We build finishing machines for ski boot plants. Pad-printed ink peels off untreated shells, so we need an enclosed cell in which a collaborative robot arm treats them with atmospheric plasma.

1. Work: bare alpine shells to ISO 5355, up to 1.1 kg and 110 mm wide. Soles are 285 to 350 mm long and 69 ±2 mm wide, with toe lugs of 19 ±1 mm and heel lugs of 30 ±1 mm.
2. Treatment: both flanks, with the nozzle 5 to 35 mm from the surface, at about 250 mm/s.
3. One operator loads and unloads at one end while the arm works. The cell holds at least three shells.
4. The arm is our own build, not a bought robot, because we owe customers spares for fifteen years. It carries 5 kg on a tool face to ISO 9409-1-50-4-M6.
5. Guard distances follow ISO 13855. Where hand and arm can still meet, ISO/TS 15066 applies.
6. Loss of power or air must drop neither arm nor shell.
7. With its door shut, the cell stays within 1.9 x 1.6 m of floor, 2.7 m of height and 800 kg. A fork truck lifts it from any side; the forks need 100 mm.
8. Customer's supplies: 230 V single phase, 16 A, 2 kW; dry air at 6 bar; a 160 mm fume duct overhead.
9. The treatment can be watched from three sides.
10. We sell ten a year. Works cost is at most €80,000, plasma set included, and no single tool may cost more than €5,000.
11. We are a general machine and sheet-metal shop. Two fitters build each cell with hand tools and a fork truck. A joint's electronics must be reachable without taking the arm apart.

The designer's answer:

## What settles the layout

Two loads matter: 5 kg at full stretch, and a drive's peak torque shaking whatever the arm stands on. The operator's reach into the working area is the third problem.

| Question | Chosen | Rejected, and why |
|---|---|---|
| What moves? | The shell, past a fixed torch | Torch on the arm: parked shells leave 176 - 110 = 66 mm between them, and the torch is 76 wide. Its 28 mm conduit would also twist with the wrist |
| How many arms? | One | A second arm for the torch doubles the six drives, the dearest parts we make or buy for it; the €80,000 speaks against it |
| Where does the arm stand? | On a pedestal | Hung from the roof: see below |

## Four bays at the edge of the reach

Shells ride in carriers, which the arm couples to from below through a pneumatic tool changer. Below a carrier, changer, adapter and flange put the wrist centre 167 mm down. At the far bay that point is 772 mm from the shoulder axis. Links of 411 and 368 mm give 779, and the flange adds 121, so the reach is 900.

The bays slope 22° toward the operator. In level bays at the same place the wrist centre would lie 823 mm away, out of reach. A fifth bay beyond the fourth would need over 850, and one before the first would run into the frame. Four bays at 176 mm pitch are therefore the limit.

## A heavy deck under a light frame

A drive's peak of 204 N m acts at 0.9 m like 227 N. Hung from the roof, four posts 2,170 mm long would sway 2 mm if they were solid 45 mm aluminium bars with rigid ends, and still 0.6 mm with a rigid rail between them at the waist. A 100 x 100 x 5 steel column 506 mm long tilts by 204,000 x 506 / (210,000 x 2.7 million) = 0.00018, or 0.16 mm at full reach.

The deck is one 20 mm steel plate: 1.57 x 1.30 x 0.02 x 7,850 = 320 kg. It gives the M16 feet and the M10 pedestal screws full threads, and replaces a welded and machined base frame. Slotted 45 mm profile with bought gussets goes up with hex keys, and polycarbonate panes show the work from three sides.

## Holding a shell without air

Each carrier has a jaw at toe and heel, on parallel links 28 mm long that lean 24° when shut. A 12 N spring in the cylinder works a lever 36 mm below the pivot: 12 x 36 / cos² 24° / (28 x sin 24°) = 45 N on each lug. A shell weighs 11 N at most. Air only opens the jaws.

On opening, a claw lifts 2.4 mm and draws back 11 mm, clear of its 5 mm bite. The cradles slide to suit the sole and are set against a gauge plate for each size. Their guides stand 71.5 mm apart for soles of up to 71. A carrier's toe pins are 10 mm and its heel pins 8, so it seats one way round only.

## Six joints from two drives

Every joint has the same stack: output flange, hollow strain wave reducer at 100:1, frameless motor, brake, two encoders and a round board. Two sizes keep the spares few.

| | Need, N m | Reducer, rated / peak | Motor and brake |
|---|---|---|---|
| J2 | 5 x 9.81 x 0.9 = 44, plus about 93 for the links (estimate): 137 | 87 / 204 | 137 / (100 x 0.75) = 1.8 of 2.3 N m; brake 2.5 x 100 = 250 |
| J3 | 5 x 9.81 x 0.49 = 24, plus its links: about 50 (estimate) | 87 / 204 | as J2 |
| J1 | no weight about its axis, only acceleration | 87 / 204 | as J2 |
| J4 to J6 | 5 x 9.81 x 0.22 = 11, plus about 5 for the wrist (estimate) | 31 / 70 | 16 / 75 = 0.21 of 0.5 N m; brake 70 |

J2 is the weak one. Stretched out, it exceeds the reducer's continuous rating, though not the unit's limit of 140 on average. A loaded carrier has its centre about 0.1 m beyond the tool face, which adds up to 5 N m and makes 142, over that limit, so the controller must not let the arm stand stretched out for long. A larger unit would make the shoulder bigger and heavier, so I keep this one and leave its life to a test.

J3 at 180°/s turns its motor at 3,000 rpm, which is all it has. The wrist's 225°/s takes 3,750 of 4,000.

Each output flange has spokes with strain gauges, which measure contact force. A large one has eight, 3.5 wide, 13.5 deep and about 14 long. At 204 N m each takes 204,000 / (8 x 40) = 638 N, which bends its root to about 165 MPa. 7075-T6 yields near 500, but the tilt of the links beyond, the notch at the root and fatigue must still be worked out.

## Shapes that need no dear tool

| Pieces | Material | Process | What it asks of the shape |
|---|---|---|---|
| Base, joint housings, forearm | A356 | sand casting, then milling | walls of about 5 mm and up, cores, machined ports |
| Upper-arm tube | 6061-T6 | sawn, turned | a seat at each end |
| Output flanges | 7075-T6 | turned, milled | spokes cut with an end mill |
| Rotor shafts | 42CrMo4 | turned | a flat for the brake's screw |
| Joint caps | PA12 | powder printing | 2.5 mm wall, screw tabs inside |
| Cheeks, beams, sole plates | 6061-T6 | routed from plate | flat outlines |
| Cradles, jaws, links | 6061-T6 | milled | few set-ups |
| Cabinet | DC01, 2 mm | laser, bend, weld | reliefs at the bends |
| Deck, pedestal | S235 | laser, saw, weld | plain plates and one tube |
| Panes | polycarbonate, 5 mm | routed | corners cut for gussets |

At ten to twenty housings of a kind a year, a die-casting tool breaks the €5,000 limit. Bought parts are reducers, motors, brakes, encoders, changer, cylinders, plasma set, controls and guards.

## Keeping hands and arm apart

One pair of light curtains faces the operator and another stands between bays and chamber. One side may enter the bays while the other pair is clear. The outer beams stand only 28 mm from the bays' ends, too near for ISO 13855 at full speed. Moving them out would put the shells beyond a comfortable reach.

So the arm is held to 250 mm/s and 140 N whenever it or the operator is in the bays. The nozzle is 436 mm behind the inner pair. A contactor pair cuts the plasma. The rear door has an interlock but no lock: if the arm's measured stopping time lets a hand reach it moving, the door needs one. Four mats cover the deck. One of them is notched to fit round the pedestal, where someone could otherwise stand unseen as the arm starts.

The controller caps full speed so that the arm slows before a hand gets from the outer pair to the inner, 630 mm; the cap's figure waits for the arm's slowing time, which has to be measured. The inner pair must reach from the shelf down to a fixed panel under the arm's path, whose height must be worked out for all four bays; hoses that cross there must move, and so must the pendant and the air's shut-off valve, which the panel would cut off from the door. Above the outer pair, a strip must close the 46 mm under the shelf's rail.

## Leads and hoses

Power and bus run inside the arm, through a 13 mm bore in each joint that passes the finished plugs. Air and the changer's signal run outside in one bundle, with an open turn under the forearm for the wrist. The joints have no hard stops, so the controller limits their turns and keeps this bundle from winding up.

## Building and opening it

Deck, feet and frame come first, then cabinet, bays, shelf and torch. Each drive is built on the bench and slides into its casting from the output side. The joints stack from J1 to J6; a dowel and radial screws under a silicone band close each one. Nearly all panes, the roof and the door go on last. For service, three screws free a joint's cap, and the board lies behind it.

## Check against the brief

| Target | Verdict |
|---|---|
| Shell sizes | Met by geometry at 285 and 350 mm; each size between needs its own gauge plate |
| Both flanks, gap and speed at the jet | The taught moves pass both flanks; the gap along them must be worked out, then gap and speed tested |
| Three shells, loading during work | Met: four bays. The arm keeps to 250 mm/s while the operator loads, and the operator waits while it docks |
| 5 kg, ISO tool face | Motors and brakes meet it, and the face has its four M6 on 50 mm; life of J2's reducer to be tested |
| ISO 13855 | Missed at full speed. The outer pair also leaves 46 mm open above it, and the inner pair 111 mm and everything below the waist rail; the door's distance isn't shown |
| ISO/TS 15066 | To be tested |
| No drop | Met: brakes and jaws close by springs, and the changer stays locked |
| Size | Met: 1.65 x 1.41 x 2.39 m over screen, stop button and fan collar, of 1.9 x 1.6 x 2.7 |
| 800 kg | Met by estimate: 700 kg |
| Forks | Met: 155 - 14 = 141 mm under the pads, on all sides, for forks of 100 |
| 2 kW | Met: the controller holds the motors' 48 V supply to 8 A at all times, so the cell takes at most 1,000 + (8 x 48 + 72 for the logic + 240) / 0.9 = 1.8 kW, and under 2 kW even if the guessed efficiency of 0.9 is only 0.7. Starts are slower for it; 16 A for two seconds would take 2.2 kW |
| Air, fume duct | Met: 6 bar regulator; the fan's collar takes the 160 mm duct |
| Seen from three sides | Met: clear panes at front, rear and the end away from the operator |
| €80,000 | Not costed; die casting, a second arm and a machined base frame were avoided for it. Quotes and hours must be added up before release |
| €5,000 a tool | Not costed; the casting patterns are the dearest, and need a foundry's price |
| Electronics | Met for all six joints; the small board in the tool flange needs that flange taken off |
| Spares for fifteen years | Open: the arm is our own build, but the makers of its reducers, motors, brakes and encoders must be asked |
| Two fitters, hand tools | To be tried on the first cell: the fork truck lifts the deck, and also the 24 kg generator, which slides onto its shelf, 1.88 m up, from the operator's end |

The model that follows has neither the longer inner pair nor the fixed panel, nor the strip, nor the moves of hoses, pendant and valve that go with them. All of these must be made before release, and a cycle then timed.

design.py (build123d, millimetres) builds the pieces and their assembly, and ends with product, the parts list, where each made piece names the folder of its shop programs. Its other words: bodies: what moves as one, the first standing still; joins: how the copies of a body hold; joints: a tree, each at 0 in the pose drawn; stops: copies that meet at the end of a range; loops: pins that close a linkage; couples: gears, screws, belts and cables; cables: drawn only; order: each copy with the way it comes from, and how far; show: about six seconds of the product at work; yearly: how many are made in a year; spec: the ratings, loads, sizes and flows of such a product; drives: what moves each axis; tools: tool points with their payload. Part 1 of 6:

FILE: design.py
"""Plasma treatment cell for ski boot shells: a guarded frame, a six-axis cobot, a fixed torch and four loading bays."""

import functools
import math
from collections import defaultdict
from contextlib import contextmanager
from typing import NamedTuple

from build123d import *


UP = (Align.CENTER, Align.CENTER, Align.MIN)
DOWN = (Align.CENTER, Align.CENTER, Align.MAX)
CORNER = (Align.MIN, Align.MIN, Align.MIN)
PITCH = {3: 0.5, 4: 0.7, 5: 0.8, 6: 1, 8: 1.25, 10: 1.5, 12: 1.75, 16: 2, 22: 1.5}
CORE = {3: 2.5, 4: 3.3, 5: 4.2, 6: 5, 8: 6.8, 10: 8.5, 12: 10.2, 16: 14}
CLEAR = {3: 3.4, 4: 4.5, 5: 5.5, 6: 6.6, 8: 9, 10: 11, 12: 13.5}
THROUGH = 300
EASE = 0.5  # lead-in on bores, spigots and shaft ends
EDGE_BREAK = 0.5  # on cut edges that a hand meets

# ---- Frame ----
LENGTH, WIDTH = 1570, 1300
DECK_T, DECK_Z = 20, 175  # thickness, top face
BAR = 45  # slotted profile 45 x 45, slot 10
SLOT_W, SLOT_LIP, SLOT_ROOM, SLOT_DEPTH = 10, 4, 20, 14
TOP_Z, WAIST_Z, SHELF_Z = 2345, 1015, 1880  # top faces of the rails
MID_X, JAMB_X = 935, 1028  # left faces of the front middle post and of the door's jamb
DOOR_GAP = 7
ROOF_BEAMS_Y = (470, 930)
FOOT_IN, FOOT_D, FOOT_M = 68, 120, 16
PAD_SIZE, PADS_X, PADS_Y = (260, 80, 14), (520, 1050), (335, 965)  # fork pads under the deck
GUSSET_W, GUSSET_T, GUSSET_HOLE = 40, 6, 22.5
PANE_T, PANE_GAP, PANE_OUT, PANE_NOTCH = 5, 3, 12.5, 52  # PANE_OUT: inner face, from the slot's middle
BLOCK, BLOCK_HOLE = 26, 17
DUCT_X, DUCT_Z, DUCT_WALL = 815, 325, 2
DUCT_INLETS_Z, GLAND_HOLE = (2210, 2150, 2090, 915), 25
SHELF_T = 3
MAT, MAT_AT, MAT_GAP = (560, 580, 5), (90, 55), 3
HINGE_Z, HINGE_OUT, DOOR_SWING = (520, 1950), 9, 110
FAN_AT, FAN_D, FAN_PITCH = (520, 700), 150, 150  # roof extractor

# ---- Pedestal ----
ARM_X, ARM_Y, ARM_Z = 540, 410, 713  # the arm's mounting face
COLUMN, COLUMN_WALL, COLUMN_R = 100, 5, 9
FOOT_PLATE, FOOT_PLATE_T, FOOT_BOLTS = 195, 20, 155
TOP_PLATE, TOP_PLATE_T, BASE_BOLTS = 195, 12, 156

# ---- Cabinet ----
CAB_X, CAB_Y, CAB_DEPTH, CAB_WIDTH, CAB_H = 1232, 125, 306, 970, 601
SHEET_T, SHEET_R, CAB_LIP, DOOR_FLANGE = 2, 2, 25, 24
CAB_DOOR_IN, CORNER_GAP = 6, 0.2  # the door, from the cabinet's outside; between flanges that meet
DOOR_SEAL_W, DOOR_SEAL_T, DOOR_SEAL_SHUT = 8, 4, 2.7  # sponge strip on the lips, which the door's edge squeezes by a third
CAB_HINGES_Z, CAB_HINGE_OUT, CAB_HINGE_T, CAB_DOOR_SWING = (49, 516), 4, 2.5, 100
PLINTH_H, PLINTH_FLANGE, PLINTH_WALL, PLINTH_WRAP = 100, 40, 4, 95
VENT, VENT_CUT, VENT_X, VENT_Z = 155, 125, 162, (98, 484)
PENDANT_Y, PENDANT_W, PENDANT_LEAN, PENDANT_FOOT, PENDANT_T = 872, 270, 40, 105, 3
KEYHOLE_D, KEYHOLE_W, KEYHOLE_L, HANGER_PLAY = 11, 5.4, 12, 0.4

# ---- Bays, torch and fittings ----
BAYS_Y, BAY_INSIDE, BAY_SLOPE = (250, 426, 602, 778), 100, 22
CHEEK_T, CHEEK_DEPTH, CHEEK_TIP, CHEEK_END, CHEEK_FOOT = 15, 75, 1046, 1560, 1490
TABLE_X, TABLE_T, WEB_T, WEB_H = 1298, 8, 15, 90
PARKED_X, PARKED_Z = 1256, 1191  # a carrier's origin in its bay
TORCH_POST_X, TORCH_POST_L, TORCH_Z = 285, 430, 1872
TORCH_DIP, TORCH_YAW, TORCH_PLATE_T = 31, 27, 5
TORCH_W, TORCH_H, TORCH_BODY, TORCH_TIP, TORCH_SCREWS = 76, 84, 176, 250, (16, 42)
GENERATOR_AT, GENERATOR = (1035, 600), (255, 490, 410)
CURTAIN_X, CURTAIN_Z, CURTAIN_L, CURTAIN_OFF = MID_X + BAR / 2, 970, 790, 40  # both inner bars stand in this plane
OUTER_CURTAIN_Z, OUTER_CURTAIN_L = 1005, 820
NOTCH_PLAY, NOTCH_FLARE = 0.4, 25

# ---- Carrier (x along the sole, z = 0 under the beam) ----
BEAM_L, BEAM_W, BEAM_T, BEAM_EAR, EAR_W = 410, 64, 12, 28, 92
REST_X, REST_D, KEY_D, REST_OUT, REST_IN = 192, 8, 10, 26, 14  # the toe's pins are thicker, so a carrier seats one way round only
REST_CONE, REST_PLAY = 3.5, 0.3  # cones on the pins centre it between the cheeks
SOLE_Z, SOLE_W, TOE_LUG, HEEL_LUG, SHELL_HALF = 26, 69, 19, 30, 175  # ISO 5355 alpine sole: width within 2, lugs within 1
CRADLE_W, CRADLE_X, GUIDE_X, GUIDE_GAP, GUIDE_LEAD = 88, 111, (122, 156), SOLE_W + 2.5, 3
STOP_X = SHELL_HALF + 0.5  # the cradle's shoulder, which locates the sole's end
SHORTEST_SOLE, SETTING_Y = 285, 16  # each cradle slides inward on two slots, with its jaw and cylinder
FORK_W, FORK_SLOT, FORK_X, FORK_H, FORK_NOSE = 39.8, 10.2, 186, 26, 12
PIVOTS_X, PIVOT_Z, PIVOT_D = (228, 252), 27, 6
LINK_L, LINK_W, LINK_T = 28, 13, 10
LINK_LEAN, LINK_MOST = 24, 29  # toward the shell when shut, and on a lug 1 mm low; upright when open, with the claw 2.4 higher
JAW_H, JAW_X, JAW_NOSE = 20, 190, 8
CLAW_X, CLAW_BITE, CLAW_T, CLAW_W, CLAW_SEAT = 162, 5, 8, 60, 13
AIR_PORT_Y, AIR_PORT_H = -26, 16  # takes air from the bay
CONTACT_D, CONTACT_BORE = 5, 2  # the seal between the two
RAM_X, RAM_Z, RAM_D, RAM_PIN = 190, -9, 17.3, 5  # the jaws' cylinders
CHANGER_D, CHANGER_PCD, MASTER_H, TOOL_PLATE_H, ADAPTER_D, ADAPTER_H = 50, 38, 18, 14, 66, 14

# ---- Arm ----
POSE = (143, 1.5, 48.5, 17, -60, 161)  # J1 to J6 from the stretched, upright arm
BASE_H, UPPER_ARM, FOREARM, FLANGE_OUT = 52, 411, 368, 121
GAP = 1  # between links that turn on each other
SPIGOT_L, BAND_W, BAND_T, RIM_SCREW_IN = 14, 14, 1.5, 7
BAND_STRETCH = 1.5  # a band is so much smaller than the seat that it grips
WALL, CAP_WALL = 5, 2.5
GASKET_T, CAP_SEAM = 1.5, 1  # the foam is squeezed by a third
TUBE_D = 100
TUBE_WALL, TUBE_SEAT_D = 6, 99
RIM_DOWEL_D, RIM_DOWEL_L = 5, 12  # clocks each link on its spigot
SLOT_PLAY, SLOT_FREE = 0.03, 2  # of a dowel in its slot: across, and along it, where a shoulder or another dowel locates
CAP_SCREWS, CAP_SCREW_DOWN, CAP_TAB = (90, 180, 270), 9, 7.5
TOOL_PCD, TOOL_PILOT, TOOL_BOSS, TOOL_D = 50, 31.5, 63, 90  # ISO 9409-1-50-4-M6

# Inside all six joints
OUTPUT_Z, OUTPUT_PILOT = 4, 2
INPUT_L, CAN_FLANGE, SEAL_W = 10, 4, 5
JOURNAL_D, ROTOR_BORE, BEARING_D, BEARING_W = 25, 18, 37, 7  # bearing 6805
BEARING_FLOAT = 0.5  # between its outer ring and the brake: the reducer's own bearings locate the rotor, so that ring slides in a plain bore
WIRE_TUBE_D, WIRE_TUBE_WALL = 16, 1.5  # its bore passes the trunk's plugs, of which the wider is 12.1 over its latch
TUBE_JOURNAL, TUBE_BEARING_D, TUBE_BEARING_W = 15, 21, 4  # bearing 6702
LEAD_WINDOW, WINDOW_R, WINDOW_DEPTH = (12, 22), 2.5, 8  # in the motor's housing; it passes the motor's plug, 11 x 19 over its latch
BUSH_T, BUSH_DOWN, BUSH_BORE, BUSH_SLIT = 3, 2.3, 5.6, 0.5
LEAD_WAY = 10  # for the motor's lead, through the casting's ledge
SPOKE_RELIEF, RUN_OUT_R, SPOKE_WINDOW_IN = 0.5, 2, 0.5
WEB_CORNER, BLIND_SLOT = 0.8, 7.5  # where a large flange's spokes meet its rim; one of them ends behind the dowel's slot
COLLAR_D, COLLAR_L, FLAT_W, FLAT_DEPTH = 36, 6, 6, 0.7
STACK_PCD, LONG_POST, SHORT_POST, READER_T, RING_D, RING_T = 54, 12, 10, 3, 40, 3
JOINT_RING_T, RING_GAP = 5, 1
BOARD_HOLE, BOARD_T, MOTOR_SOCKET_IN = 14, 1.6, 6.5
SOCKETS = {"side": (-0.5, -25.5), "side bus": (-11.2, -26), "tube": (-0.5, 25.5), "tube bus": (-11.2, 26), "brake": (-22, -13), "encoder": (-22, 13), "torque": (3, -15)}
HEAT_PAD_X, HEAT_PAD_SIZE, HEAT_PAD_T, HEAT_PAD_GAP = 27.5, (11, 40), 2, 1.5  # under a large board's transistors, squeezed by a quarter
BRIDGE_W, BRIDGE_SHELF_T, BRIDGE_RELIEF, BRIDGE_PLAY = 52, 7.5, 2.5, 0.5
BRIDGE_PCD, BRIDGE_SCREWS, BRIDGE_GRIP = 84, (-10, 10), 34
FLANGE_BOARD_D, FLANGE_BOARD_PCD = 50, 40
FLANGE_SOCKETS = {"trunk": (2, 1), "bus": (-1.5, -8.5), "first": (9, -14.5), "second": (-7, 16.5)}


class Drive(NamedTuple):
    """One size of joint drive. z runs from the joint's seam into the housing."""
    name: str
    mouth: float  # housing bore that takes the reducer
    spigot: float  # output flange, in the next link
    recess: float
    gear: int  # reducer: frame size, flange, bolt circle, screws
    gear_d: float
    gear_t: float
    gear_pcd: float
    screw: int
    screws: int
    body_d: float
    above: float
    below: float
    output_d: float
    output_pcd: float
    hollow: float
    input_d: float
    socket_d: float  # rotor shaft, round the reducer's input
    stator_d: float  # frameless motor
    stack: float
    winding: float
    air_d: float
    rotor_bore: float
    can_d: float  # motor housing
    brake_d: float
    brake_l: float
    spokes: int  # of the output flange, where the gauges sit
    spoke_w: float
    spoke_r: float
    web: float  # the flange's thickness at its hub, from which the spokes are cut
    lead_d: float
    board_d: float

    web_z = property(lambda s: OUTPUT_Z - s.web)
    seat = property(lambda s: OUTPUT_Z + s.above)
    ledge = property(lambda s: s.seat + CAN_FLANGE)
    ledge_end = property(lambda s: s.ledge + 3.5 * s.screw)
    input_z = property(lambda s: s.seat + s.below + 1)
    rotor_z = property(lambda s: s.input_z + INPUT_L + 3)
    stack_z = property(lambda s: s.rotor_z + 2)
    wall_z = property(lambda s: s.stack_z + s.stack + 12)
    back = property(lambda s: s.wall_z + 2 + BEARING_W)
    bearing_z = property(lambda s: s.back - BEARING_FLOAT - BEARING_W)
    brake_end = property(lambda s: s.back + s.brake_l)
    reader_z = property(lambda s: s.brake_end + LONG_POST)
    shaft_end = property(lambda s: s.reader_z - 1)
    board_z = property(lambda s: s.reader_z + READER_T + SHORT_POST)
    land = property(lambda s: s.mouth - 8)
    hub = property(lambda s: s.output_pcd + 2 * s.screw + 1)
    pilot = property(lambda s: s.hollow + 6)
    lead_angle = property(lambda s: 15 + 180 / s.screws)
    sockets = property(lambda s: {**SOCKETS, "motor": (s.board_d / 2 - MOTOR_SOCKET_IN, 0)})


# The reducers are the light high-torque hollow units of sizes 25 and 17, with flanges of 110 and 80.
LARGE = Drive("Large", 112, 116, 96, 25, 110, 8, 102, 4, 12, 86, 21, 26, 76, 57, 29, 42, 54, 85, 23, 34, 63, 51, 92, 76, 18, 8, 3.5, 3, 14, 5, 88)
SMALL = Drive("Small", 81, 80, 62, 17, 80, 6, 74, 3, 8, 64, 18, 24, 54, 40, 19, 28, 36, 60, 10, 19, 43, 33, 68, 62, 16, 6, 2.5, 2.5, 8, 3.8, 68)


class Barrel(NamedTuple):
    """The skin of a joint round its own axis, and where its cap parts from it."""
    name: str
    drive: Drive
    outline: tuple  # (radius, z)
    seam_z: float
    seam_tilt: float
    crown_z: float
    crown_tilt: float
    crown_r: float


BIG_BARREL = Barrel("Large", LARGE, ((65, 0), (68, 35), (69.5, 80), (67, 125), (60, 160), (50, 188), (39, 210)), 135, 22, 188, 14, 12)
ELBOW_BARREL = Barrel("Elbow", SMALL, ((46, 0), (55, 35), (61, 85), (57, 125), (49, 155), (40, 182), (34, 197)), 148, 12, 184, 8, 10)
WRIST_BARREL = Barrel("Wrist", SMALL, ((46, 0), (50, 30), (52, 65), (50.5, 100), (45.5, 135), (39, 163), (34, 182)), 113, 17, 168, 10, 10)


class Port(NamedTuple):
    """The end of a link that takes a spigot, held by a ring of radial screws under a band."""
    radius: float
    bore: float
    depth: float
    screws: int

    seat = property(lambda s: s.radius - BAND_T)


LARGE_PORT, SMALL_PORT = Port(65, LARGE.spigot, SPIGOT_L, 8), Port(46, SMALL.spigot, SPIGOT_L, 6)
TUBE_PORT, FLAT_PORT = Port(58, TUBE_SEAT_D, 22, 8), Port(46, 60, 4, 0)
FLAT_PORT_BOLTS = (30, 72)


class Housing(NamedTuple):
    """A T-shaped joint casting: a barrel, and a port along x. neck: (x, half along the barrel, half across, fullness).

    Outside, the neck's last section gives way to the saddle, which stands proud of the barrel and ends in a bevel.
    """
    barrel: Barrel
    port: Port
    centre: float
    face: float
    neck: tuple
    saddle: tuple


SHOULDER = Housing(BIG_BARREL, LARGE_PORT, 90, 97, ((83, 65, 65, 2), (62, 65.5, 65.5, 2.2), (38, 63, 67, 3.1), (4, 58, 61, 2.8)), (20, 59, 69.5, 4.5))
UPPER = Housing(BIG_BARREL, TUBE_PORT, 80, 114, ((100, 58, 58, 2), (86, 62, 62, 2), (60, 66, 66, 2.3), (38, 64, 67.5, 3.1), (0, 58, 61, 2.8)), (20, 59, 69.5, 4.5))
ELBOW = Housing(ELBOW_BARREL, LARGE_PORT, 85, 91, ((77, 65, 65, 2), (55, 63, 63, 2), (34, 58, 61, 2.3), (0, 46, 52, 2.2)), (18, 52, 61, 3))
WRIST_1 = Housing(WRIST_BARREL, FLAT_PORT, 65, 68, ((68, 46, 46, 2), (48, 47, 47.5, 2.2), (30, 46, 50, 3.1), (0, 42, 45, 2.8)), (16, 44, 52, 4.5))
WRIST_2 = Housing(WRIST_BARREL, SMALL_PORT, 65, 91, ((77, 46, 46, 2), (54, 47.5, 48, 2.1), (30, 46, 50, 3.1), (0, 42, 45, 2.8)), (16, 44, 52, 4.5))
SADDLE_BEVEL = (10, 5, 5, 0)  # the section at its foot is so much less
WRIST_OFFSET = WRIST_2.face + GAP + WRIST_1.centre
FOREARM_END = FOREARM - ELBOW.centre - WRIST_1.face
# (x, z, lean, half in the bend's plane, half across)
FOREARM_ROWS = ((0, 15, 0, 46, 46), (3, 44, 11, 46.5, 46), (22, 80, 38, 43, 41), (62, 112, 57, 37, 34), (108, 138, 54, 34, 30),
                (142, 167, 30, 37, 31), (155, 195, 8, 43, 40), (WRIST_OFFSET, FOREARM_END, 0, 46, 46))
FOREARM_BOLT_GRIP, FOREARM_BOLT_WELL = 11, 52
# (z, half width, fullness)
BASE_ROWS = ((0, 96, 9), (12, 95, 9), (16, 89, 6), (21, 79, 3.4), (28, 69.5, 2.3), (BASE_H - GAP - BAND_W, 65, 2))
BASE_SOCKET_X, BASE_SOCKET_Z, BASE_SOCKET_D, BASE_BOLT_Z = 92, 17, 20, 10
# The workpiece: (z over the sole, heel, toe, half width, fullness), its ribs
SHELL_ROWS = ((12, -156, 161, 38, 3), (28, -163, 165, 47, 2.8), (48, -170, 167, 53, 2.6), (72, -173, 155, 55, 2.5), (100, -170, 122, 54, 2.4),
              (130, -163, 66, 51, 2.3), (162, -155, 20, 47, 2.3), (195, -146, 20, 47, 2.3), (240, -134, 44, 49, 2.3))
SHELL_TOP = ((-140, 226), (-128, 231), (-112, 208), (-95, 168), (-82, 160), (-62, 178), (-40, 204), (-10, 218), (46, 222))


# ======== Features that many pieces share ========

class Holes(NamedTuple):
    """Like holes. Each place lies in the mouth, its z pointing out of the piece."""
    places: list
    d: float
    depth: float
    thread: float = 0  # tapped length; d is then the thread's size
    sink: float = 0  # countersink, across
    seat: tuple = ()  # counterbore: across, deep
    reamed: bool = False
    through: bool = False
    fine: float = 0  # the pitch, if it isn't the coarse one

    pitch = property(lambda s: s.fine or PITCH[s.d])
    core = property(lambda s: s.d - s.fine if s.fine else CORE[s.d])


def tapped_through(places, d, wall):
    return Holes(places, d, wall + 0.5, wall + 0.5, through=True)


def bore(*patterns, lead=0.3):
    for h in patterns:
        with Locations(*(p * Pos(0, 0, lead) for p in h.places)):
            Cylinder((h.core if h.thread else h.d) / 2, h.depth + lead, align=DOWN, mode=Mode.SUBTRACT)
            if h.thread:
                Cylinder(h.d / 2, h.thread + lead, align=DOWN, mode=Mode.SUBTRACT)
            if h.sink:
                Cone(h.d / 4, h.sink / 2 + lead, h.sink / 2 + lead - h.d / 4, align=DOWN, mode=Mode.SUBTRACT)
            if h.seat:
                Cylinder(h.seat[0] / 2, h.seat[1] + lead, align=DOWN, mode=Mode.SUBTRACT)


def dowel_slot(d):
    """Along x."""
    with BuildSketch() as slot:
        SlotOverall(d + SLOT_FREE, d + SLOT_PLAY)
    return slot.sketch


def slot_for_dowels(h):
    for place in h.places:
        extrude(place * dowel_slot(h.d), -h.depth, mode=Mode.SUBTRACT)


def facing(at, out, x=None):
    return Plane(at, x_dir=x, z_dir=out).location


FLIP = Rot(180, 0, 0)


def circle_of(pcd, count, z, start=0, turn=Location()):
    return [Rot(0, 0, start + k * 360 / count) * Pos(pcd / 2, 0, z) * turn for k in range(count)]


def radial(radius, count, z, start=0):
    return circle_of(2 * radius, count, z, start, Rot(0, 90, 0))


def corners_of(x, y, z, turn=Location()):
    return [Pos(i * x / 2, j * y / 2, z) * turn for i in (-1, 1) for j in (-1, 1)]


def sunk(places, depth):
    return [p * Pos(0, 0, -depth) for p in places]


def polar(length, angle):
    return length * math.cos(math.radians(angle)), length * math.sin(math.radians(angle))


def outline(points, plane=Plane.XY):
    with BuildSketch(plane) as sketch:
        with BuildLine():
            Polyline(*points, close=True)
        make_face()
    return sketch.sketch


def eased(points):
    """A half section (r, z), anticlockwise, with its square outer corners chamfered."""
    out = []
    for a, p, b in zip(points[-1:] + points, points, points[1:] + points[:1]):
        u, v = Vector(p) - Vector(a), Vector(b) - Vector(p)
        if u.cross(v).Z > 0 and abs(u.dot(v)) < 1e-6 and min(u.length, v.length) > 2.1 * EASE:
            out += [tuple(Vector(p) - u.normalized() * EASE)[:2], tuple(Vector(p) + v.normalized() * EASE)[:2]]
        else:
            out.append(p)
    return out


def oval(plane, a, b, fullness=2, points=32):
    """A section with half axes a and b: 2 is an ellipse, more is squarer."""
    turns = [(math.cos(t), math.sin(t)) for t in (2 * math.pi * k / points for k in range(points))]
    spots = [Vector(a * c, b * s) / (abs(c) ** fullness + abs(s) ** fullness) ** (1 / fullness) for c, s in turns]
    return Face(Wire([Edge.make_spline([plane.from_local_coords(p) for p in spots], periodic=True, parameters=list(range(points + 1)))]))


def strip(points, thickness, radius):
    """The edge of a bent sheet, from its middle line."""
    with BuildSketch() as sketch:
        with BuildLine():
            FilletPolyline(*points, radius=radius + thickness / 2)
        trace(line_width=thickness)
    return sketch.sketch


def break_edges(faces):
    chamfer([edge for face in faces for edge in face.edges()], EDGE_BREAK)


def slab(x, y, z, mode=Mode.ADD):
    with Locations((x[0], y[0], z[0])):
        Box(x[1] - x[0], y[1] - y[0], z[1] - z[0], align=CORNER, mode=mode)


def rod(d, length, place=Location(), mode=Mode.ADD):
    with Locations(place):
        Cylinder(d / 2, length, align=UP, mode=mode)


def screw_heads(places, d):
    """A bought unit's own screws, flush in their counterbores."""
    with BuildSketch() as socket:
        RegularPolygon(0.3 * d, 6)
    with Locations(*places):
        Cylinder(d / 2 + 0.7, 2, align=DOWN, mode=Mode.SUBTRACT)
        Cylinder(d / 2, 2, align=DOWN)
    for place in places:
        extrude(place * socket.sketch, -1.5, mode=Mode.SUBTRACT)


def make_ring(inner, outer, length, z=0, edge=0):
    with BuildPart() as ring:
        with BuildSketch(Plane.XY.offset(z)):
            Circle(outer / 2)
            Circle(inner / 2, mode=Mode.SUBTRACT)
        extrude(amount=length)
        if edge:
            chamfer(ring.edges().filter_by(GeomType.CIRCLE), edge)
    return ring.part


# ======== Standard fasteners ========

SCREW_NAMES = {"ISO4762": "Cap screw", "ISO7380": "Button screw", "ISO10642": "Countersunk screw", "ISO4026": "Set screw", "TAPPING": "Tapping screw"}
CAP_HEAD = {3: 5.5, 4: 7, 5: 8.5, 6: 10, 8: 13, 10: 16, 12: 18}
BUTTON_HEAD = {2.9: (5.5, 2.4), 3: (5.7, 1.65), 4: (7.6, 2.2), 5: (9.5, 2.75), 6: (10.5, 3.3), 8: (14, 4.4)}
SUNK_HEAD = 2.24  # ISO 10642, times the thread


def make_screw(standard, d, length):
    shank = [(0, -length), (0.4 * d, -length), (d / 2, 0.1 * d - length)]
    if standard == "ISO4762":
        head, top = [(d / 2, 0), (CAP_HEAD[d] / 2, 0), (CAP_HEAD[d] / 2, 0.9 * d), (CAP_HEAD[d] / 2 - 0.1 * d, d)], d
    elif standard == "ISO10642":
        head, top = [(d / 2, (1 - SUNK_HEAD) * d / 2), (SUNK_HEAD * d / 2, 0)], 0
    elif standard == "ISO4026":
        head, top = [(d / 2, 0)], 0
    else:
        across, top = BUTTON_HEAD[d]
        head = [(d / 2, 0), (across / 2, 0), (across / 2, 0.25 * top), (0.28 * across, top)]
    with BuildPart() as screw:
        revolve(outline([*shank, *head, (0, top)], Plane.XZ), Axis.Z)
        with BuildSketch(Plane.XY.offset(top)):
            RegularPolygon({"ISO4762": 0.45, "ISO4026": 0.28}.get(standard, 0.34) * d, 6)
        extrude(amount=-0.4 * d, mode=Mode.SUBTRACT)
    return screw.part


NUT_TOP, NUT_BOTTOM = -1.5, -SLOT_LIP - 5.5


def make_hammer_nut(d):
    """Lies in a slot that runs along x, under the profile's face at z = 0."""
    with BuildPart() as nut:
        with BuildSketch(Plane.XY.offset(NUT_BOTTOM)):
            Circle(SLOT_ROOM / 2 - 0.5)
            Rectangle(SLOT_W - 0.3, SLOT_ROOM, mode=Mode.INTERSECT)
        extrude(amount=-SLOT_LIP - NUT_BOTTOM)
        rod(SLOT_W - 0.4, SLOT_LIP + NUT_TOP, Pos(0, 0, -SLOT_LIP))
        Hole(d / 2, THROUGH)
    return nut.part


def make_nut(d, flats, height):
    with BuildPart() as nut:
        with BuildSketch():
            RegularPolygon(flats / 2, 6, major_radius=False)
            Circle(d / 2, mode=Mode.SUBTRACT)
        extrude(amount=height)
    return nut.part


def make_flange_nut():
    """DIN 6923, M5."""
    with BuildPart() as nut:
        add(make_nut(5, 8, 5))
        rod(11.8, 1)
        Hole(2.5, THROUGH)
    return nut.part


PANE_WASHER, PANE_SCREW_L = (18, 1.6), 16


def make_pane_screw():
    """M6 with a captive large washer, which keeps plastics from creeping. z = 0 is the washer's face."""
    with BuildPart() as screw:
        add(Pos(0, 0, PANE_WASHER[1]) * make_screw("ISO7380", 6, PANE_SCREW_L))
        rod(*PANE_WASHER)
    return screw.part


def make_clinch_stud(length):
    with BuildPart() as stud:
        rod(4, length)
        chamfer(stud.edges().sort_by(Axis.Z)[-1], 0.45)
    return stud.part


CLINCH_HOLE = 6.4


def make_clinch_nut():
    with BuildPart() as nut:
        rod(8.7, 2)
        rod(CLINCH_HOLE, 0.9, Pos(0, 0, -0.9))
        Hole(2.5, THROUGH)
    return nut.part


LUG_T, LUG_L, LUG_SLEEVE = 1, 26, 6.7


def make_earth_lug():
    """Ring terminal M6; its wire leaves along x."""
    with BuildPart() as lug:
        rod(12, LUG_T)
        slab((0, 14), (-2.4, 2.4), (0, LUG_T))
        rod(LUG_SLEEVE, LUG_L - 13, facing((13, 0, LUG_SLEEVE / 2 + 0.2), (1, 0, 0)))
        rod(6.4, LUG_T, mode=Mode.SUBTRACT)
    return lug.part


def make_pin(d, length):
    with BuildPart() as pin:
        Cylinder(d / 2, length, align=UP)
        chamfer(pin.edges().filter_by(GeomType.CIRCLE), EASE)
    return pin.part


# ======== The arm's skin ========

def slanted(z, tilt):
    """A plane across the barrel that rises toward the port."""
    return Plane(Pos(0, 0, z) * Rot(0, -tilt, 0))


def barrel_radius(barrel, z):
    curve = Edge.make_spline([Vector(r, h) for r, h in barrel.outline])
    low, high = 0, 1
    for _ in range(20):
        middle = (low + high) / 2
        low, high = (middle, high) if (curve @ middle).Y < z else (low, middle)
    return (curve @ low).X


@functools.cache
def barrel_body(barrel, wall=0):
    points = [(r - wall, z) for r, z in barrel.outline]
    with BuildPart() as body:
        with BuildSketch(Plane.XZ):
            with BuildLine():
                Spline(*points)
                Polyline(points[-1], (0, points[-1][1]), (0, 0), points[0])
            make_face()
        revolve(axis=Axis.Z)
        split(bisect_by=slanted(barrel.crown_z - wall, barrel.crown_tilt), keep=Keep.BOTTOM)
        fillet(body.faces().filter_by(GeomType.PLANE).sort_by(Axis.Z)[-1].edges(), barrel.crown_r - wall)
    return body.part


def port_place(h):
    """On the port's face, z outward, x toward the barrel's output."""
    return Pos(h.face, 0, h.centre) * Rot(0, 90, 0)


def neck_sections(h, rows, wall=0):
    return [oval(Plane((x, 0, h.centre), x_dir=(0, 0, -1), z_dir=(1, 0, 0)), a - wall, b - wall, n) for x, a, b, n in rows]


@functools.cache
def housing_skin(h, stock=0):
    bevel_foot = [size - less for size, less in zip(h.saddle, SADDLE_BEVEL)]
    with BuildPart() as skin:
        loft(neck_sections(h, (*h.neck[:-1], h.saddle)))
        loft(neck_sections(h, (h.saddle, bevel_foot)))
        add(barrel_body(h.barrel))
        split(bisect_by=slanted(h.barrel.seam_z + stock, h.barrel.seam_tilt), keep=Keep.BOTTOM)
    return skin.part


@functools.cache
def cap_screw_places(barrel):
    """(place on the skin, radius of the pad behind it) for each screw that holds the cap."""
    out = []
    for angle in CAP_SCREWS:
        rim = barrel.seam_z
        for _ in range(4):
            rim = barrel.seam_z + polar(barrel_radius(barrel, rim), angle)[0] * math.tan(math.radians(barrel.seam_tilt))
        z = round(rim - CAP_SCREW_DOWN)
        out.append((Rot(0, 0, angle) * Pos(round(barrel_radius(barrel, z) + 1, 1), 0, z) * Rot(0, 90, 0), math.floor(barrel_radius(barrel, rim + 3) - WALL - 1)))
    return out


def throat(port):
    return port.bore - 6


@functools.cache
def housing_room(h):
    """The cored room behind the reducer's ledge and inside the port."""
    drive = h.barrel.drive
    inner_end = h.face - h.port.depth - (4 if h.port.screws else 14)
    with BuildPart() as room:
        loft(neck_sections(h, [(inner_end, *h.neck[0][1:]), *(r for r in h.neck[1:] if r[0] < inner_end - 8)], WALL + 0.5))
        rod(drive.mouth + 2 * WALL - 2, drive.ledge_end, mode=Mode.SUBTRACT)
        with BuildPart():
            add(barrel_body(h.barrel, WALL))
            split(bisect_by=Plane.XY.offset(drive.ledge_end), keep=Keep.TOP)
        rod(throat(h.port), h.face - inner_end + 6, port_place(h) * Pos(0, 0, inner_end - h.face - 2))
        for place, pad in cap_screw_places(h.barrel):
            rod(12, 20, place * Pos(0, 0, pad - math.hypot(place.position.X, place.position.Y)), Mode.SUBTRACT)
    return room.part


def rim_holes(port, place):
    """The countersunk holes under a port's band; place lies on the port's face, z outward."""
    return Holes([place * p for p in radial(port.seat, port.screws, -RIM_SCREW_IN, 180 / port.screws)], CLEAR[4], port.seat - port.bore / 2 + 1, sink=9.6)


def rim_dowel(port, place):
    return Holes([place * p for p in radial(port.seat, 1, -RIM_SCREW_IN)], RIM_DOWEL_D, port.seat - port.bore / 2 + 2, reamed=True)


def turn_port(port, place):
    """The spigot's bore with its lead-in."""
    with Locations(place):
        Cylinder(port.bore / 2, port.depth, align=DOWN, mode=Mode.SUBTRACT)
        Cone(port.bore / 2 - EASE, port.bore / 2 + EASE, 2 * EASE, align=DOWN, mode=Mode.SUBTRACT)


def ledge_holes(drive):
    return Holes(circle_of(drive.gear_pcd, drive.screws, drive.ledge, 15, FLIP), drive.screw, 2 * drive.screw + 3, 2 * drive.screw + 1)


def lead_way(drive):
    """The notch in the ledge that lets the motor's lead pass as the drive goes in."""
    return Pos(*polar(drive.can_d / 2 + 1, drive.lead_angle))


def housing_side_holes(h):
    caps = Holes([p for p, _ in cap_screw_places(h.barrel)], 3.2, 13, seat=(6, 3.4))
    return [caps, rim_holes(h.port, port_place(h)), rim_dowel(h.port, port_place(h))] if h.port.screws else [caps]


def flat_port_holes(h):
    return Holes([port_place(h) * p for p in corners_of(*FLAT_PORT_BOLTS, 0)], 5, 13, 10.5)


@functools.cache
def make_housing(h):
    drive, skin, room = h.barrel.drive, housing_skin(h), housing_room(h)
    with BuildPart() as housing:
        add(skin)
        if h.port.screws:
            rod(2 * h.port.seat, BAND_W, port_place(h) * Pos(0, 0, -BAND_W))
        add(room, mode=Mode.SUBTRACT)
        rod(drive.mouth, drive.ledge, mode=Mode.SUBTRACT)
        Cone(drive.mouth / 2 + EASE, drive.mouth / 2 - EASE, 2 * EASE, align=UP, mode=Mode.SUBTRACT)
        rod(drive.can_d, drive.ledge_end + 1, mode=Mode.SUBTRACT)
        rod(LEAD_WAY, drive.ledge_end + 1, lead_way(drive), Mode.SUBTRACT)
        turn_port(h.port, port_place(h))
        bore(ledge_holes(drive), *housing_side_holes(h))
        if not h.port.screws:
            bore(flat_port_holes(h))
    return housing.part


def make_shoulder_housing():
    return make_housing(SHOULDER)


def make_upper_arm_housing():
    return make_housing(UPPER)


def make_elbow_housing():
    return make_housing(ELBOW)


def make_wrist_pitch_housing():
    return make_housing(WRIST_1)


def make_wrist_roll_housing():
    return make_housing(WRIST_2)


def cap_plane(barrel):
    return slanted(barrel.seam_z, barrel.seam_tilt).offset(CAP_SEAM)


@functools.cache
def make_cap(barrel):
    outer, inner, between = barrel_body(barrel), barrel_body(barrel, CAP_WALL), barrel_body(barrel, CAP_WALL / 2)
    with BuildPart() as cap:
        add(outer)
        add(inner, mode=Mode.SUBTRACT)
        split(bisect_by=cap_plane(barrel), keep=Keep.TOP)
        for angle, (place, pad) in zip(CAP_SCREWS, cap_screw_places(barrel)):
            z = place.position.Z
            with BuildPart():  # rib from the wall to the tab
                with Locations(Rot(0, 0, angle) * Pos(pad - CAP_TAB - 0.1, -5, z)):
                    Box(30, 10, CAP_SCREW_DOWN + 14, align=CORNER)
                add(between, mode=Mode.INTERSECT)
                split(bisect_by=cap_plane(barrel).offset(1), keep=Keep.TOP)
            with Locations(Rot(0, 0, angle) * Pos(pad - CAP_TAB, -4.5, z - 5)):
                Box(CAP_TAB - 0.1, 9, CAP_SCREW_DOWN + 13, align=CORNER)
            with Locations(Rot(0, 0, angle) * Pos(pad, 0, z) * Rot(0, 90, 0)):
                Cylinder(1.15, CAP_TAB + 1, align=DOWN, mode=Mode.SUBTRACT)
    return cap.part


@functools.cache
def make_cap_gasket(barrel):
    """Flat, in the plane of the cap's seam."""
    plane = slanted(barrel.seam_z, barrel.seam_tilt)
    outer, inner = (plane.to_local_coords(section(barrel_body(barrel, wall), plane)) for wall in (0.4, WALL - 1))
    with BuildPart() as gasket:
        with BuildSketch():
            add(outer)
            add(inner, mode=Mode.SUBTRACT)
        extrude(amount=GASKET_T, dir=(0, 0, 1))
    return gasket.part


def make_band(port):
    """Covers and seals a port's screws. The one at the tool flange is the status ring, without its lamps"""
    return make_ring(2 * port.seat - BAND_STRETCH, 2 * port.radius, BAND_W - 0.4, 0.2 - BAND_W)


BASE_PORT = Pos(0, 0, BASE_H - GAP)
BASE_SOCKET = facing((-BASE_SOCKET_X, 0, BASE_SOCKET_Z), (-1, 0, 0), (0, 0, 1))
BASE_BOLT_HOLES = Holes(corners_of(BASE_BOLTS, BASE_BOLTS, 24), CLEAR[8], 25, seat=(16, 24 - BASE_BOLT_Z))
BASE_SOCKET_HOLES = [Holes([BASE_SOCKET], BASE_SOCKET_D, 42), Holes([BASE_SOCKET * p for p in corners_of(18, 28, 0)], 3, 9, 7)]
BASE_DOWELS_Y = (-87, 87)  # one dowel goes into a hole, the other into a slot that points to it
BASE_DOWEL_HOLE = Holes([Pos(0, BASE_DOWELS_Y[0], 0) * FLIP], 6.02, 8.5, reamed=True)
BASE_DOWEL_SLOT = Holes([facing((0, BASE_DOWELS_Y[1], 0), (0, 0, -1), (0, 1, 0))], 6, 8.5)


@functools.cache
def base_skin():
    with BuildPart() as skin:
        loft([oval(Plane.XY.offset(z), half, half, n, 64) for z, half, n in BASE_ROWS[:2]])
        loft([oval(Plane.XY.offset(z), half, half, n, 64) for z, half, n in BASE_ROWS[1:]])
        with BuildSketch(Plane.XY.offset(2)):  # boss of the cable socket
            with Locations((17 - BASE_SOCKET_X, 0)):
                RectangleRounded(40, 46, 3)
        extrude(amount=30, taper=2)
    return skin.part


def socket_seat():
    """The milled face under the socket, in its plane."""
    with BuildSketch() as seat:
        with Locations((10, 0)):
            RectangleRounded(50, 50, 6)
    return seat.sketch


BASE_HOLLOW = [(80, 0), (78, 9), (68, 16), (59, 25), (54, 34), (53, BASE_H)]  # (radius, z)


def make_base():
    skin, seat = base_skin(), BASE_SOCKET * socket_seat()
    with BuildPart() as base:
        add(skin)
        rod(2 * LARGE_PORT.seat, BAND_W, BASE_PORT * Pos(0, 0, -BAND_W))
        revolve(outline([(0, 0), *BASE_HOLLOW, (0, BASE_H)], Plane.XZ), Axis.Z, mode=Mode.SUBTRACT)
        extrude(seat, 10, mode=Mode.SUBTRACT)
        turn_port(LARGE_PORT, BASE_PORT)
        bore(BASE_BOLT_HOLES, BASE_DOWEL_HOLE, *BASE_SOCKET_HOLES, rim_holes(LARGE_PORT, BASE_PORT), rim_dowel(LARGE_PORT, BASE_PORT))
        bore(BASE_DOWEL_HOLE._replace(d=5.8, depth=BASE_DOWEL_HOLE.depth + 1))  # the drill goes past the reamer
        slot_for_dowels(BASE_DOWEL_SLOT)
    return base.part


def make_base_socket():
    with BuildPart() as socket:
        with BuildSketch():
            RectangleRounded(26, 36, 4)
        extrude(amount=3)
        rod(BASE_SOCKET_D - 0.4, 30, Pos(0, 0, -18))
        rod(14, 9, Pos(0, 0, 3), Mode.SUBTRACT)
        bore(Holes(corners_of(18, 28, 3), CLEAR[3], 3))
    return socket.part


def make_base_plug():
    with BuildPart() as plug:
        rod(14, 9, Pos(0, 0, 3))
        rod(24, 26, Pos(0, 0, 12))
        with BuildSketch(Plane.XY.offset(38)):
            RegularPolygon(11, 6)
        extrude(amount=12)
    return plug.part


TUBE_L = UPPER_ARM - 2 * (UPPER.face - TUBE_PORT.depth)
TUBE_RINGS = (TUBE_PORT.depth - RIM_SCREW_IN, TUBE_L - TUBE_PORT.depth + RIM_SCREW_IN)
TUBE_THREADS = tapped_through([p for z in TUBE_RINGS for p in radial(TUBE_SEAT_D / 2, TUBE_PORT.screws, z, 180 / TUBE_PORT.screws)], 4, TUBE_WALL)
TUBE_SLOTS = Holes([radial(TUBE_SEAT_D / 2, 1, z)[0] for z in TUBE_RINGS], RIM_DOWEL_D, TUBE_WALL + 0.5)
TUBE_ENDS = [(TUBE_SEAT_D - 0.05, TUBE_PORT.depth + 1)] * 2


def seated_tube(d, wall, length, ends):
    """The half section of a tube with a turned seat (diameter, length) at each end."""
    (a, first), (b, last) = ends
    return [(d / 2 - wall, 0), (a / 2 - EASE, 0), (a / 2, EASE), (a / 2, first), (d / 2, first), (d / 2, length - last), (b / 2, length - last), (b / 2, length - EASE), (b / 2 - EASE, length), (d / 2 - wall, length)]


def make_upper_arm_tube():
    """Its turned ends are bonded into the housings; dowels and screws set the two axes parallel."""
    with BuildPart() as tube:
        revolve(outline(seated_tube(TUBE_D, TUBE_WALL, TUBE_L, TUBE_ENDS), Plane.XZ), Axis.Z)
        bore(TUBE_THREADS)
        slot_for_dowels(TUBE_SLOTS)
    return tube.part


FOREARM_PORT = Pos(0, 0, GAP) * FLIP
FOREARM_TOP = Pos(WRIST_OFFSET, 0, FOREARM_END)
FOREARM_PILOT_D, FOREARM_PILOT_L, FOREARM_THROAT = FLAT_PORT.bore - 0.04, 3, 46
FOREARM_BOLT_HOLES = Holes([FOREARM_TOP * p for p in corners_of(*FLAT_PORT_BOLTS, -FOREARM_BOLT_WELL, FLIP)], CLEAR[5], FOREARM_BOLT_WELL + 1, seat=(9.5, FOREARM_BOLT_WELL - FOREARM_BOLT_GRIP))


def forearm_sections(rows):
    return [oval(Plane(Pos(x, 0, z) * Rot(0, lean, 0)), a, b, 2, 16) for x, z, lean, a, b in rows]


@functools.cache
def forearm_skin():
    with BuildPart() as skin:
        loft(forearm_sections(FOREARM_ROWS))
    return skin.part


@functools.cache
def forearm_room():
    first, last = throat(SMALL_PORT) / 2, FOREARM_THROAT / 2
    rows = [(0, -4, 0, first, first), (0, 16, 0, first, first), *((x, z, lean, a - WALL, b - WALL) for x, z, lean, a, b in FOREARM_ROWS[1:-2]),
            (155, 195, 8, 27, 25), (WRIST_OFFSET, FOREARM_END + 8, 0, last, last)]
    with BuildPart() as room:
        loft(forearm_sections(rows))
    return room.part


@functools.cache
def make_forearm():
    skin, room = forearm_skin(), forearm_room()
    with BuildPart() as forearm:
        add(skin)
        rod(2 * SMALL_PORT.seat, BAND_W, Pos(0, 0, GAP))
        rod(FOREARM_PILOT_D, FOREARM_PILOT_L, FOREARM_TOP)
        add(room, mode=Mode.SUBTRACT)
        turn_port(SMALL_PORT, FOREARM_PORT)
        bore(rim_holes(SMALL_PORT, FOREARM_PORT), rim_dowel(SMALL_PORT, FOREARM_PORT), FOREARM_BOLT_HOLES)
    return forearm.part


TOOL_FACE = FLANGE_OUT - WRIST_2.centre
TOOL_SOCKET_Z, TOOL_SOCKET_ANGLE, TOOL_SOCKET_PITCH = 33, 55, 1  # IEC 61076-2-104, body thread M8 x 1
TOOL_SOCKETS = radial(TOOL_D / 2, 2, TOOL_SOCKET_Z, TOOL_SOCKET_ANGLE)
TOOL_THREADS = tapped_through(circle_of(TOOL_PCD, 4, TOOL_FACE, 45), 6, 10)
TOOL_DOWEL = Holes(circle_of(TOOL_PCD, 1, TOOL_FACE), 6, 8, reamed=True)
TOOL_SIDE_HOLES = [rim_holes(SMALL_PORT, FOREARM_PORT), rim_dowel(SMALL_PORT, FOREARM_PORT), Holes(TOOL_SOCKETS, 8, 11, 11, seat=(16, 2), through=True, fine=TOOL_SOCKET_PITCH)]
FLANGE_BOARD, FLANGE_POSTS = Pos(0, 0, TOOL_FACE - 10 - LONG_POST) * FLIP, circle_of(FLANGE_BOARD_PCD, 3, 0, 30)
FLANGE_POST_THREADS = Holes([FLANGE_BOARD * p for p in sunk(FLANGE_POSTS, LONG_POST)], 3, 8, 7)
TOOL_SECTION = eased([(SMALL_PORT.bore / 2, GAP), (SMALL_PORT.seat, GAP), (SMALL_PORT.seat, GAP + BAND_W), (TOOL_D / 2, GAP + BAND_W), (TOOL_D / 2, TOOL_FACE - 9),
                      (TOOL_D / 2 - 4, TOOL_FACE - 4), (TOOL_BOSS / 2, TOOL_FACE - 4), (TOOL_BOSS / 2, TOOL_FACE), (TOOL_PILOT / 2, TOOL_FACE), (TOOL_PILOT / 2, TOOL_FACE - 6), (11, TOOL_FACE - 6),
                      (11, TOOL_FACE - 10), (37, TOOL_FACE - 10), (37, GAP + SPIGOT_L), (SMALL_PORT.bore / 2, GAP + SPIGOT_L)])


def make_tool_flange():
    with BuildPart() as flange:
        revolve(outline(TOOL_SECTION, Plane.XZ), Axis.Z)
        bore(TOOL_THREADS, TOOL_DOWEL, FLANGE_POST_THREADS, *TOOL_SIDE_HOLES)
    return flange.part


def make_flange_board():
    with BuildPart() as board:
        with BuildSketch():
            Circle(FLANGE_BOARD_D / 2)
            with Locations(*FLANGE_POSTS):
                Circle(1.6, mode=Mode.SUBTRACT)
        extrude(amount=BOARD_T)
    return board.part


def make_tool_socket():
    with BuildPart() as socket:
        rod(8, 11, Pos(0, 0, -11))
        with BuildSketch():
            RegularPolygon(6, 6)
        extrude(amount=2.5)
        rod(8, 3, Pos(0, 0, 2.5))
        rod(5, 5, Pos(0, 0, 0.5), Mode.SUBTRACT)
    return socket.part


# ======== The joint drive ========

def port_of(drive):
    return LARGE_PORT if drive is LARGE else SMALL_PORT


def output_flange_section(d):
    low, floor, top = -GAP - SPIGOT_L, d.web_z, OUTPUT_Z + OUTPUT_PILOT
    spigot, tube = d.spigot / 2 - (0.06 if d is LARGE else 0.03), TUBE_JOURNAL / 2 + 0.02
    corner = [(d.recess / 2 - WEB_CORNER, floor), (d.recess / 2, floor - WEB_CORNER)] if d is LARGE else [(d.recess / 2, floor)]
    return eased([(d.recess / 2, low), (spigot, low), (spigot, -GAP), (d.land / 2, -GAP), (d.land / 2, top), (tube, top), (tube, floor), *corner])


def output_trough(d):
    """Round the pilot: only the hub bears on the reducer, and the spokes stand free. Their relief runs out in a radius, which leaves no notch at their roots."""
    pilot, top, free = d.pilot / 2 - 0.02, OUTPUT_Z + OUTPUT_PILOT, OUTPUT_Z - SPOKE_RELIEF
    root, run_out = (d.hub / 2, free), (d.hub / 2 - math.sqrt(RUN_OUT_R ** 2 - (RUN_OUT_R - SPOKE_RELIEF) ** 2), OUTPUT_Z)
    with BuildSketch(Plane.XZ) as trough:
        with BuildLine():
            Polyline(root, (d.recess / 2, free), (d.recess / 2, top), (pilot - EASE, top), (pilot, top - EASE), (pilot, OUTPUT_Z), run_out)
            RadiusArc(run_out, root, -RUN_OUT_R)
        make_face()
    return trough.sketch


def spoke_windows(d):
    with BuildSketch() as windows:
        Circle(d.recess / 2 - SPOKE_WINDOW_IN)
        Circle(d.hub / 2 + 0.2, mode=Mode.SUBTRACT)
        with PolarLocations(d.recess / 2, d.spokes):
            Rectangle(d.recess - 10, d.spoke_w, mode=Mode.SUBTRACT)
        fillet(windows.vertices(), d.spoke_r)
    return windows.sketch


def output_holes(d):
    return Holes(circle_of(d.output_pcd, d.screws, d.web_z, 0, FLIP), CLEAR[d.screw], d.web)


def spigot_threads(d):
    count = port_of(d).screws
    return tapped_through(radial(d.spigot / 2, count, -GAP - RIM_SCREW_IN, 180 / count), 4, (d.spigot - d.recess) / 2 + SPOKE_WINDOW_IN)


def spigot_slot(d):
    """Runs along the axis, so that the dowel only clocks the link and the spigot goes home on its shoulder."""
    return Holes(radial(d.spigot / 2, 1, -GAP - RIM_SCREW_IN), RIM_DOWEL_D, BLIND_SLOT if d is LARGE else (d.spigot - d.recess) / 2 + 0.5)

def make_output_flange(d):
    """The joint's torque bends its spokes, by some 600 microstrain at the rating. They are deep, as they also carry the tilt of all the links beyond."""
    trough, windows = output_trough(d), spoke_windows(d)
    with BuildPart() as flange:
        revolve(outline(output_flange_section(d), Plane.XZ), Axis.Z)
        revolve(trough, Axis.Z, mode=Mode.SUBTRACT)
        extrude(windows, d.web, both=True, mode=Mode.SUBTRACT)
        bore(output_holes(d), spigot_threads(d))
        slot_for_dowels(spigot_slot(d))
    return flange.part


def make_gauge_ring(d):
    """A tongue on each spoke carries the gauges; the spokes feed the two bridges in turn."""
    with BuildPart() as ring:
        with BuildSketch(Plane.XY.offset(d.web_z)):
            Circle(d.recess / 2 - 1)
            Circle(d.recess / 2 - 3, mode=Mode.SUBTRACT)
            with PolarLocations(d.hub / 2, d.spokes):
                Rectangle((d.recess - d.hub) / 2 - 2, d.spoke_w, align=(Align.MIN, Align.CENTER))
        extrude(amount=-0.8)
    return ring.part


def wire_tube_length(d):
    return d.reader_z + READER_T + RING_GAP + JOINT_RING_T + EASE - d.web_z


def wire_tube_ends(d):
    """One shoulder stops on the output flange. The other takes the bearing, and behind it the joint's encoder ring."""
    return [(TUBE_JOURNAL - 0.01, d.web + OUTPUT_PILOT), (TUBE_JOURNAL - 0.01, wire_tube_length(d) + d.web_z - d.shaft_end + TUBE_BEARING_W)]


def make_wire_tube(d):
    with BuildPart() as tube:
        revolve(outline(seated_tube(WIRE_TUBE_D, WIRE_TUBE_WALL, wire_tube_length(d), wire_tube_ends(d)), Plane.XZ), Axis.Z)
    return tube.part


def make_lip_seal(d):
    """Its lip presses 0.3 into the flange, and its rubber rim 0.15 into the housing."""
    inner, outer = d.land / 2 - 0.3, d.mouth / 2 + 0.15
    with BuildPart() as seal:
        revolve(outline([(outer, 0.8), (outer, 0.8 + SEAL_W), (outer - 1.2, 0.8 + SEAL_W), (outer - 1.2, 2), (inner + 1.6, 2), (inner + 1, 5), (inner, 4.6), (inner, 4), (inner + 0.8, 0.8)], Plane.XZ), Axis.Z)
    return seal.part


def gear_holes(d, z, depth):
    return Holes(circle_of(d.gear_pcd, d.screws, z, 15, FLIP), CLEAR[d.screw], depth)


def make_reducer_case(d):
    """The circular spline with the outer ring of the crossed roller bearing."""
    top = OUTPUT_Z + OUTPUT_PILOT + 1
    with BuildPart() as case:
        rod(d.body_d - 0.02, d.seat + d.below - top, Pos(0, 0, top))
        chamfer(case.edges().filter_by(GeomType.CIRCLE), 0.8)
        rod(d.gear_d, d.gear_t, Pos(0, 0, d.seat - d.gear_t))
        rod(d.output_d + 0.9, d.seat - 2, mode=Mode.SUBTRACT)
        Hole(d.hollow / 2 + 3, THROUGH)
        bore(gear_holes(d, d.seat - d.gear_t, d.gear_t))
    return case.part


def output_threads(d):
    return Holes(circle_of(d.output_pcd, d.screws, OUTPUT_Z, 0, FLIP), d.screw, 10, 10)


def make_output_bearing_ring(d):
    """The inner ring of the crossed roller bearing, which the flexspline drives."""
    with BuildPart() as ring:
        rod(d.output_d, d.above - 2.3, Pos(0, 0, OUTPUT_Z))
        chamfer(ring.edges().filter_by(GeomType.CIRCLE), EASE)
        Hole(d.pilot / 2, THROUGH)
        bore(output_threads(d))
    return ring.part


def input_threads(d):
    wall = (d.input_d - d.hollow) / 2 + 0.3
    return Holes(radial(d.input_d / 2, 3, d.input_z + INPUT_L / 2 + 0.5, 30), 3, wall, wall)


def make_wave_generator(d):
    with BuildPart() as shaft:
        rod(d.input_d, INPUT_L, Pos(0, 0, d.input_z))
        chamfer(shaft.edges().filter_by(GeomType.CIRCLE), EASE)
        rod(d.pilot - 1, d.input_z - OUTPUT_Z - OUTPUT_PILOT - 1, Pos(0, 0, OUTPUT_Z + OUTPUT_PILOT + 1))
        Hole(d.hollow / 2, THROUGH)
        bore(input_threads(d))
    return shaft.part


def rotor_shaft_section(d):
    start, stop, drum_end = d.input_z + 1, d.input_z + INPUT_L, d.rotor_z + d.stack + 4
    socket, drum, shoulder = d.input_d / 2 + 0.01, d.rotor_bore / 2 - 0.015, d.bearing_z
    floor = d.shaft_end - TUBE_BEARING_W - 0.5  # the tube's bearing floats in its seat
    hollow = [(ROTOR_BORE / 2, drum_end - 4), (socket - 1.5, drum_end - 4), (socket - 1.5, stop)] if d is LARGE else [(ROTOR_BORE / 2, stop)]
    return eased([(socket, start), (d.socket_d / 2, start), (d.socket_d / 2, d.rotor_z), (drum, d.rotor_z), (drum, drum_end), (14.2, drum_end), (14.2, shoulder),
                  (JOURNAL_D / 2 + 0.003, shoulder), (JOURNAL_D / 2 + 0.003, shoulder + BEARING_W), (JOURNAL_D / 2 - 0.02, shoulder + BEARING_W + 0.5), (JOURNAL_D / 2 - 0.02, d.shaft_end), (TUBE_BEARING_D / 2, d.shaft_end),
                  (TUBE_BEARING_D / 2, floor), (ROTOR_BORE / 2, floor), *hollow, (socket, stop)])


def rotor_shaft_holes(d):
    return Holes(radial(d.socket_d / 2, 3, d.input_z + INPUT_L / 2 + 0.5, 30), CLEAR[3], (d.socket_d - d.input_d) / 2 + 1, sink=7.5)


def collar_z(d):
    return d.brake_end + 0.5 + COLLAR_L / 2


def make_rotor_shaft(d):
    with BuildPart() as shaft:
        revolve(outline(rotor_shaft_section(d), Plane.XZ), Axis.Z)
        slab((JOURNAL_D / 2 - FLAT_DEPTH, JOURNAL_D), (-8, 8), (collar_z(d) - FLAT_W / 2, collar_z(d) + FLAT_W / 2), Mode.SUBTRACT)  # flat for the brake's set screw
        bore(rotor_shaft_holes(d))
    return shaft.part


def make_tube_bearing_inner_ring():
    return make_ring(TUBE_JOURNAL, 17.6, TUBE_BEARING_W, edge=0.2)


def make_tube_bearing_outer_ring():
    return make_ring(18, TUBE_BEARING_D, TUBE_BEARING_W, edge=0.2)


def motor_housing_section(d):
    can, stator, stack_end = d.can_d / 2 - 0.02, d.stator_d / 2 + 0.025, d.stack_z + d.stack
    return eased([(d.body_d / 2, d.seat), (d.gear_d / 2, d.seat), (d.gear_d / 2, d.ledge), (can, d.ledge), (can, d.ledge_end), (can - 0.3, d.ledge_end + 1), (can - 0.3, d.back),
                  (BEARING_D / 2, d.back), (BEARING_D / 2, d.wall_z), (stator - 1.2, d.wall_z), (stator - 1.2, stack_end),
                  (stator, stack_end), (stator, d.input_z + 3), (d.body_d / 2, d.input_z + 1)])


def motor_lead_place(d):
    return radial(d.can_d / 2, 1, d.wall_z + 1 - LEAD_WINDOW[0] / 2, d.lead_angle)[0]


def lead_window(less=0):
    with BuildSketch() as window:
        RectangleRounded(LEAD_WINDOW[0] - 2 * less, LEAD_WINDOW[1] - 2 * less, WINDOW_R - less)
    return window.sketch


def bridge_screws(z):
    return [Pos(*polar(BRIDGE_PCD / 2, angle), z) for angle in BRIDGE_SCREWS]


def motor_housing_holes(d):
    bridge = [Holes(bridge_screws(d.back), 3, 8, 7)] if d is LARGE else []
    return [gear_holes(d, d.seat, CAN_FLANGE), tapped_through(circle_of(STACK_PCD, 3, d.back), 3, d.back - d.wall_z), *bridge]


def make_motor_housing(d):
    window = motor_lead_place(d) * lead_window()
    with BuildPart() as can:
        revolve(outline(motor_housing_section(d), Plane.XZ), Axis.Z)
        extrude(window, -WINDOW_DEPTH, mode=Mode.SUBTRACT)
        bore(*motor_housing_holes(d))
    return can.part


def make_lead_bush():
    """Slit, so that it goes round the motor's lead and shuts the window once the plug is through."""
    plan = lead_window(0.05)
    with BuildPart() as bush:
        with BuildSketch(Plane.XY.offset(-BUSH_DOWN)):
            add(plan)
            Circle(BUSH_BORE / 2, mode=Mode.SUBTRACT)
            Rectangle(LEAD_WINDOW[0], BUSH_SLIT, align=(Align.MIN, Align.CENTER), mode=Mode.SUBTRACT)
        extrude(amount=-BUSH_T)
    return bush.part


def make_stator(d):
    with BuildPart() as stack:
        rod(d.stator_d, d.stack, Pos(0, 0, d.stack_z))
        chamfer(stack.edges().filter_by(GeomType.CIRCLE), 0.3)
        Hole(d.air_d / 2, THROUGH)
        with Locations(*circle_of(d.air_d, 18, d.stack_z)):
            Box(2.4, 1.2, d.stack, align=UP, mode=Mode.SUBTRACT)  # slot mouths
    return stack.part


def make_windings(d):
    tall, outer, inner = (d.winding - d.stack) / 2, d.stator_d / 2 - 2.2, d.air_d / 2 + 1.3
    with BuildPart() as windings:
        for z in (d.stack_z - tall, d.stack_z + d.stack):
            rod(2 * outer, tall, Pos(0, 0, z))
        Hole(inner, THROUGH)
        ends = windings.edges().filter_by(GeomType.CIRCLE).group_by(Axis.Z)
        chamfer(ends[0] + ends[-1], 1.4)
    return windings.part


def make_rotor(d):
    with BuildPart() as rotor:
        rod(d.air_d - 1.2, d.stack + 4, Pos(0, 0, d.rotor_z))
        Hole(d.rotor_bore / 2, THROUGH)
        chamfer(rotor.edges().filter_by(GeomType.CIRCLE), 0.3)
        with Locations(*circle_of(d.air_d - 1.2, 20, d.rotor_z)):
            Box(4, 0.5, d.stack + 4, align=UP, mode=Mode.SUBTRACT)  # between the magnets
    return rotor.part


def make_bearing_inner_ring():
    return make_ring(JOURNAL_D, 28.8, BEARING_W, edge=0.3)


def make_bearing_outer_ring():
    return make_ring(29.2, BEARING_D, BEARING_W, edge=0.3)


def post_places(z):
    return circle_of(STACK_PCD, 3, z, 60)


def brake_threads(d):
    return Holes(post_places(d.brake_end), 3, 8, 8)


def make_brake_body(d):
    with BuildPart() as body:
        rod(d.brake_d, d.brake_l, Pos(0, 0, d.back))
        chamfer(body.edges().filter_by(GeomType.CIRCLE), EASE)
        Hole(16.5, THROUGH)
        rod(47, 3.4, Pos(0, 0, d.back + 2.8), Mode.SUBTRACT)  # room of the friction disc
        bore(Holes(circle_of(STACK_PCD, 3, d.brake_end), CLEAR[3], d.brake_l, seat=(6, d.brake_l - 10)), brake_threads(d))
    return body.part


def collar_thread(d):
    return Holes(radial(COLLAR_D / 2, 1, collar_z(d)), 3, 8, 8)


def make_brake_disc(d):
    """Its hub stands on the rotor bearing's inner ring, and carries the motor's encoder ring."""
    with BuildPart() as disc:
        rod(28.4, 1 + BEARING_FLOAT, Pos(0, 0, d.bearing_z + BEARING_W))
        rod(31, d.brake_l, Pos(0, 0, d.back + 1))
        rod(46, 3, Pos(0, 0, d.back + 3))
        rod(COLLAR_D, d.shaft_end - RING_T - d.brake_end - 0.5, Pos(0, 0, d.brake_end + 0.5))
        Hole(JOURNAL_D / 2, THROUGH)
        bore(collar_thread(d))
    return disc.part


def make_motor_encoder_ring():
    return make_ring(JOURNAL_D, RING_D, RING_T)


JOINT_RING_THREAD = Holes(radial(RING_D / 2, 1, JOINT_RING_T / 2), 3, 14, 14)


def make_joint_encoder_ring():
    """Its hub reaches through the reader to the tube's bearing, and so sets the gap."""
    with BuildPart() as ring:
        rod(RING_D, JOINT_RING_T)
        rod(17.2, READER_T + 2 * RING_GAP, Pos(0, 0, -READER_T - 2 * RING_GAP))
        Hole(TUBE_JOURNAL / 2, THROUGH)
        bore(JOINT_RING_THREAD)
    return ring.part
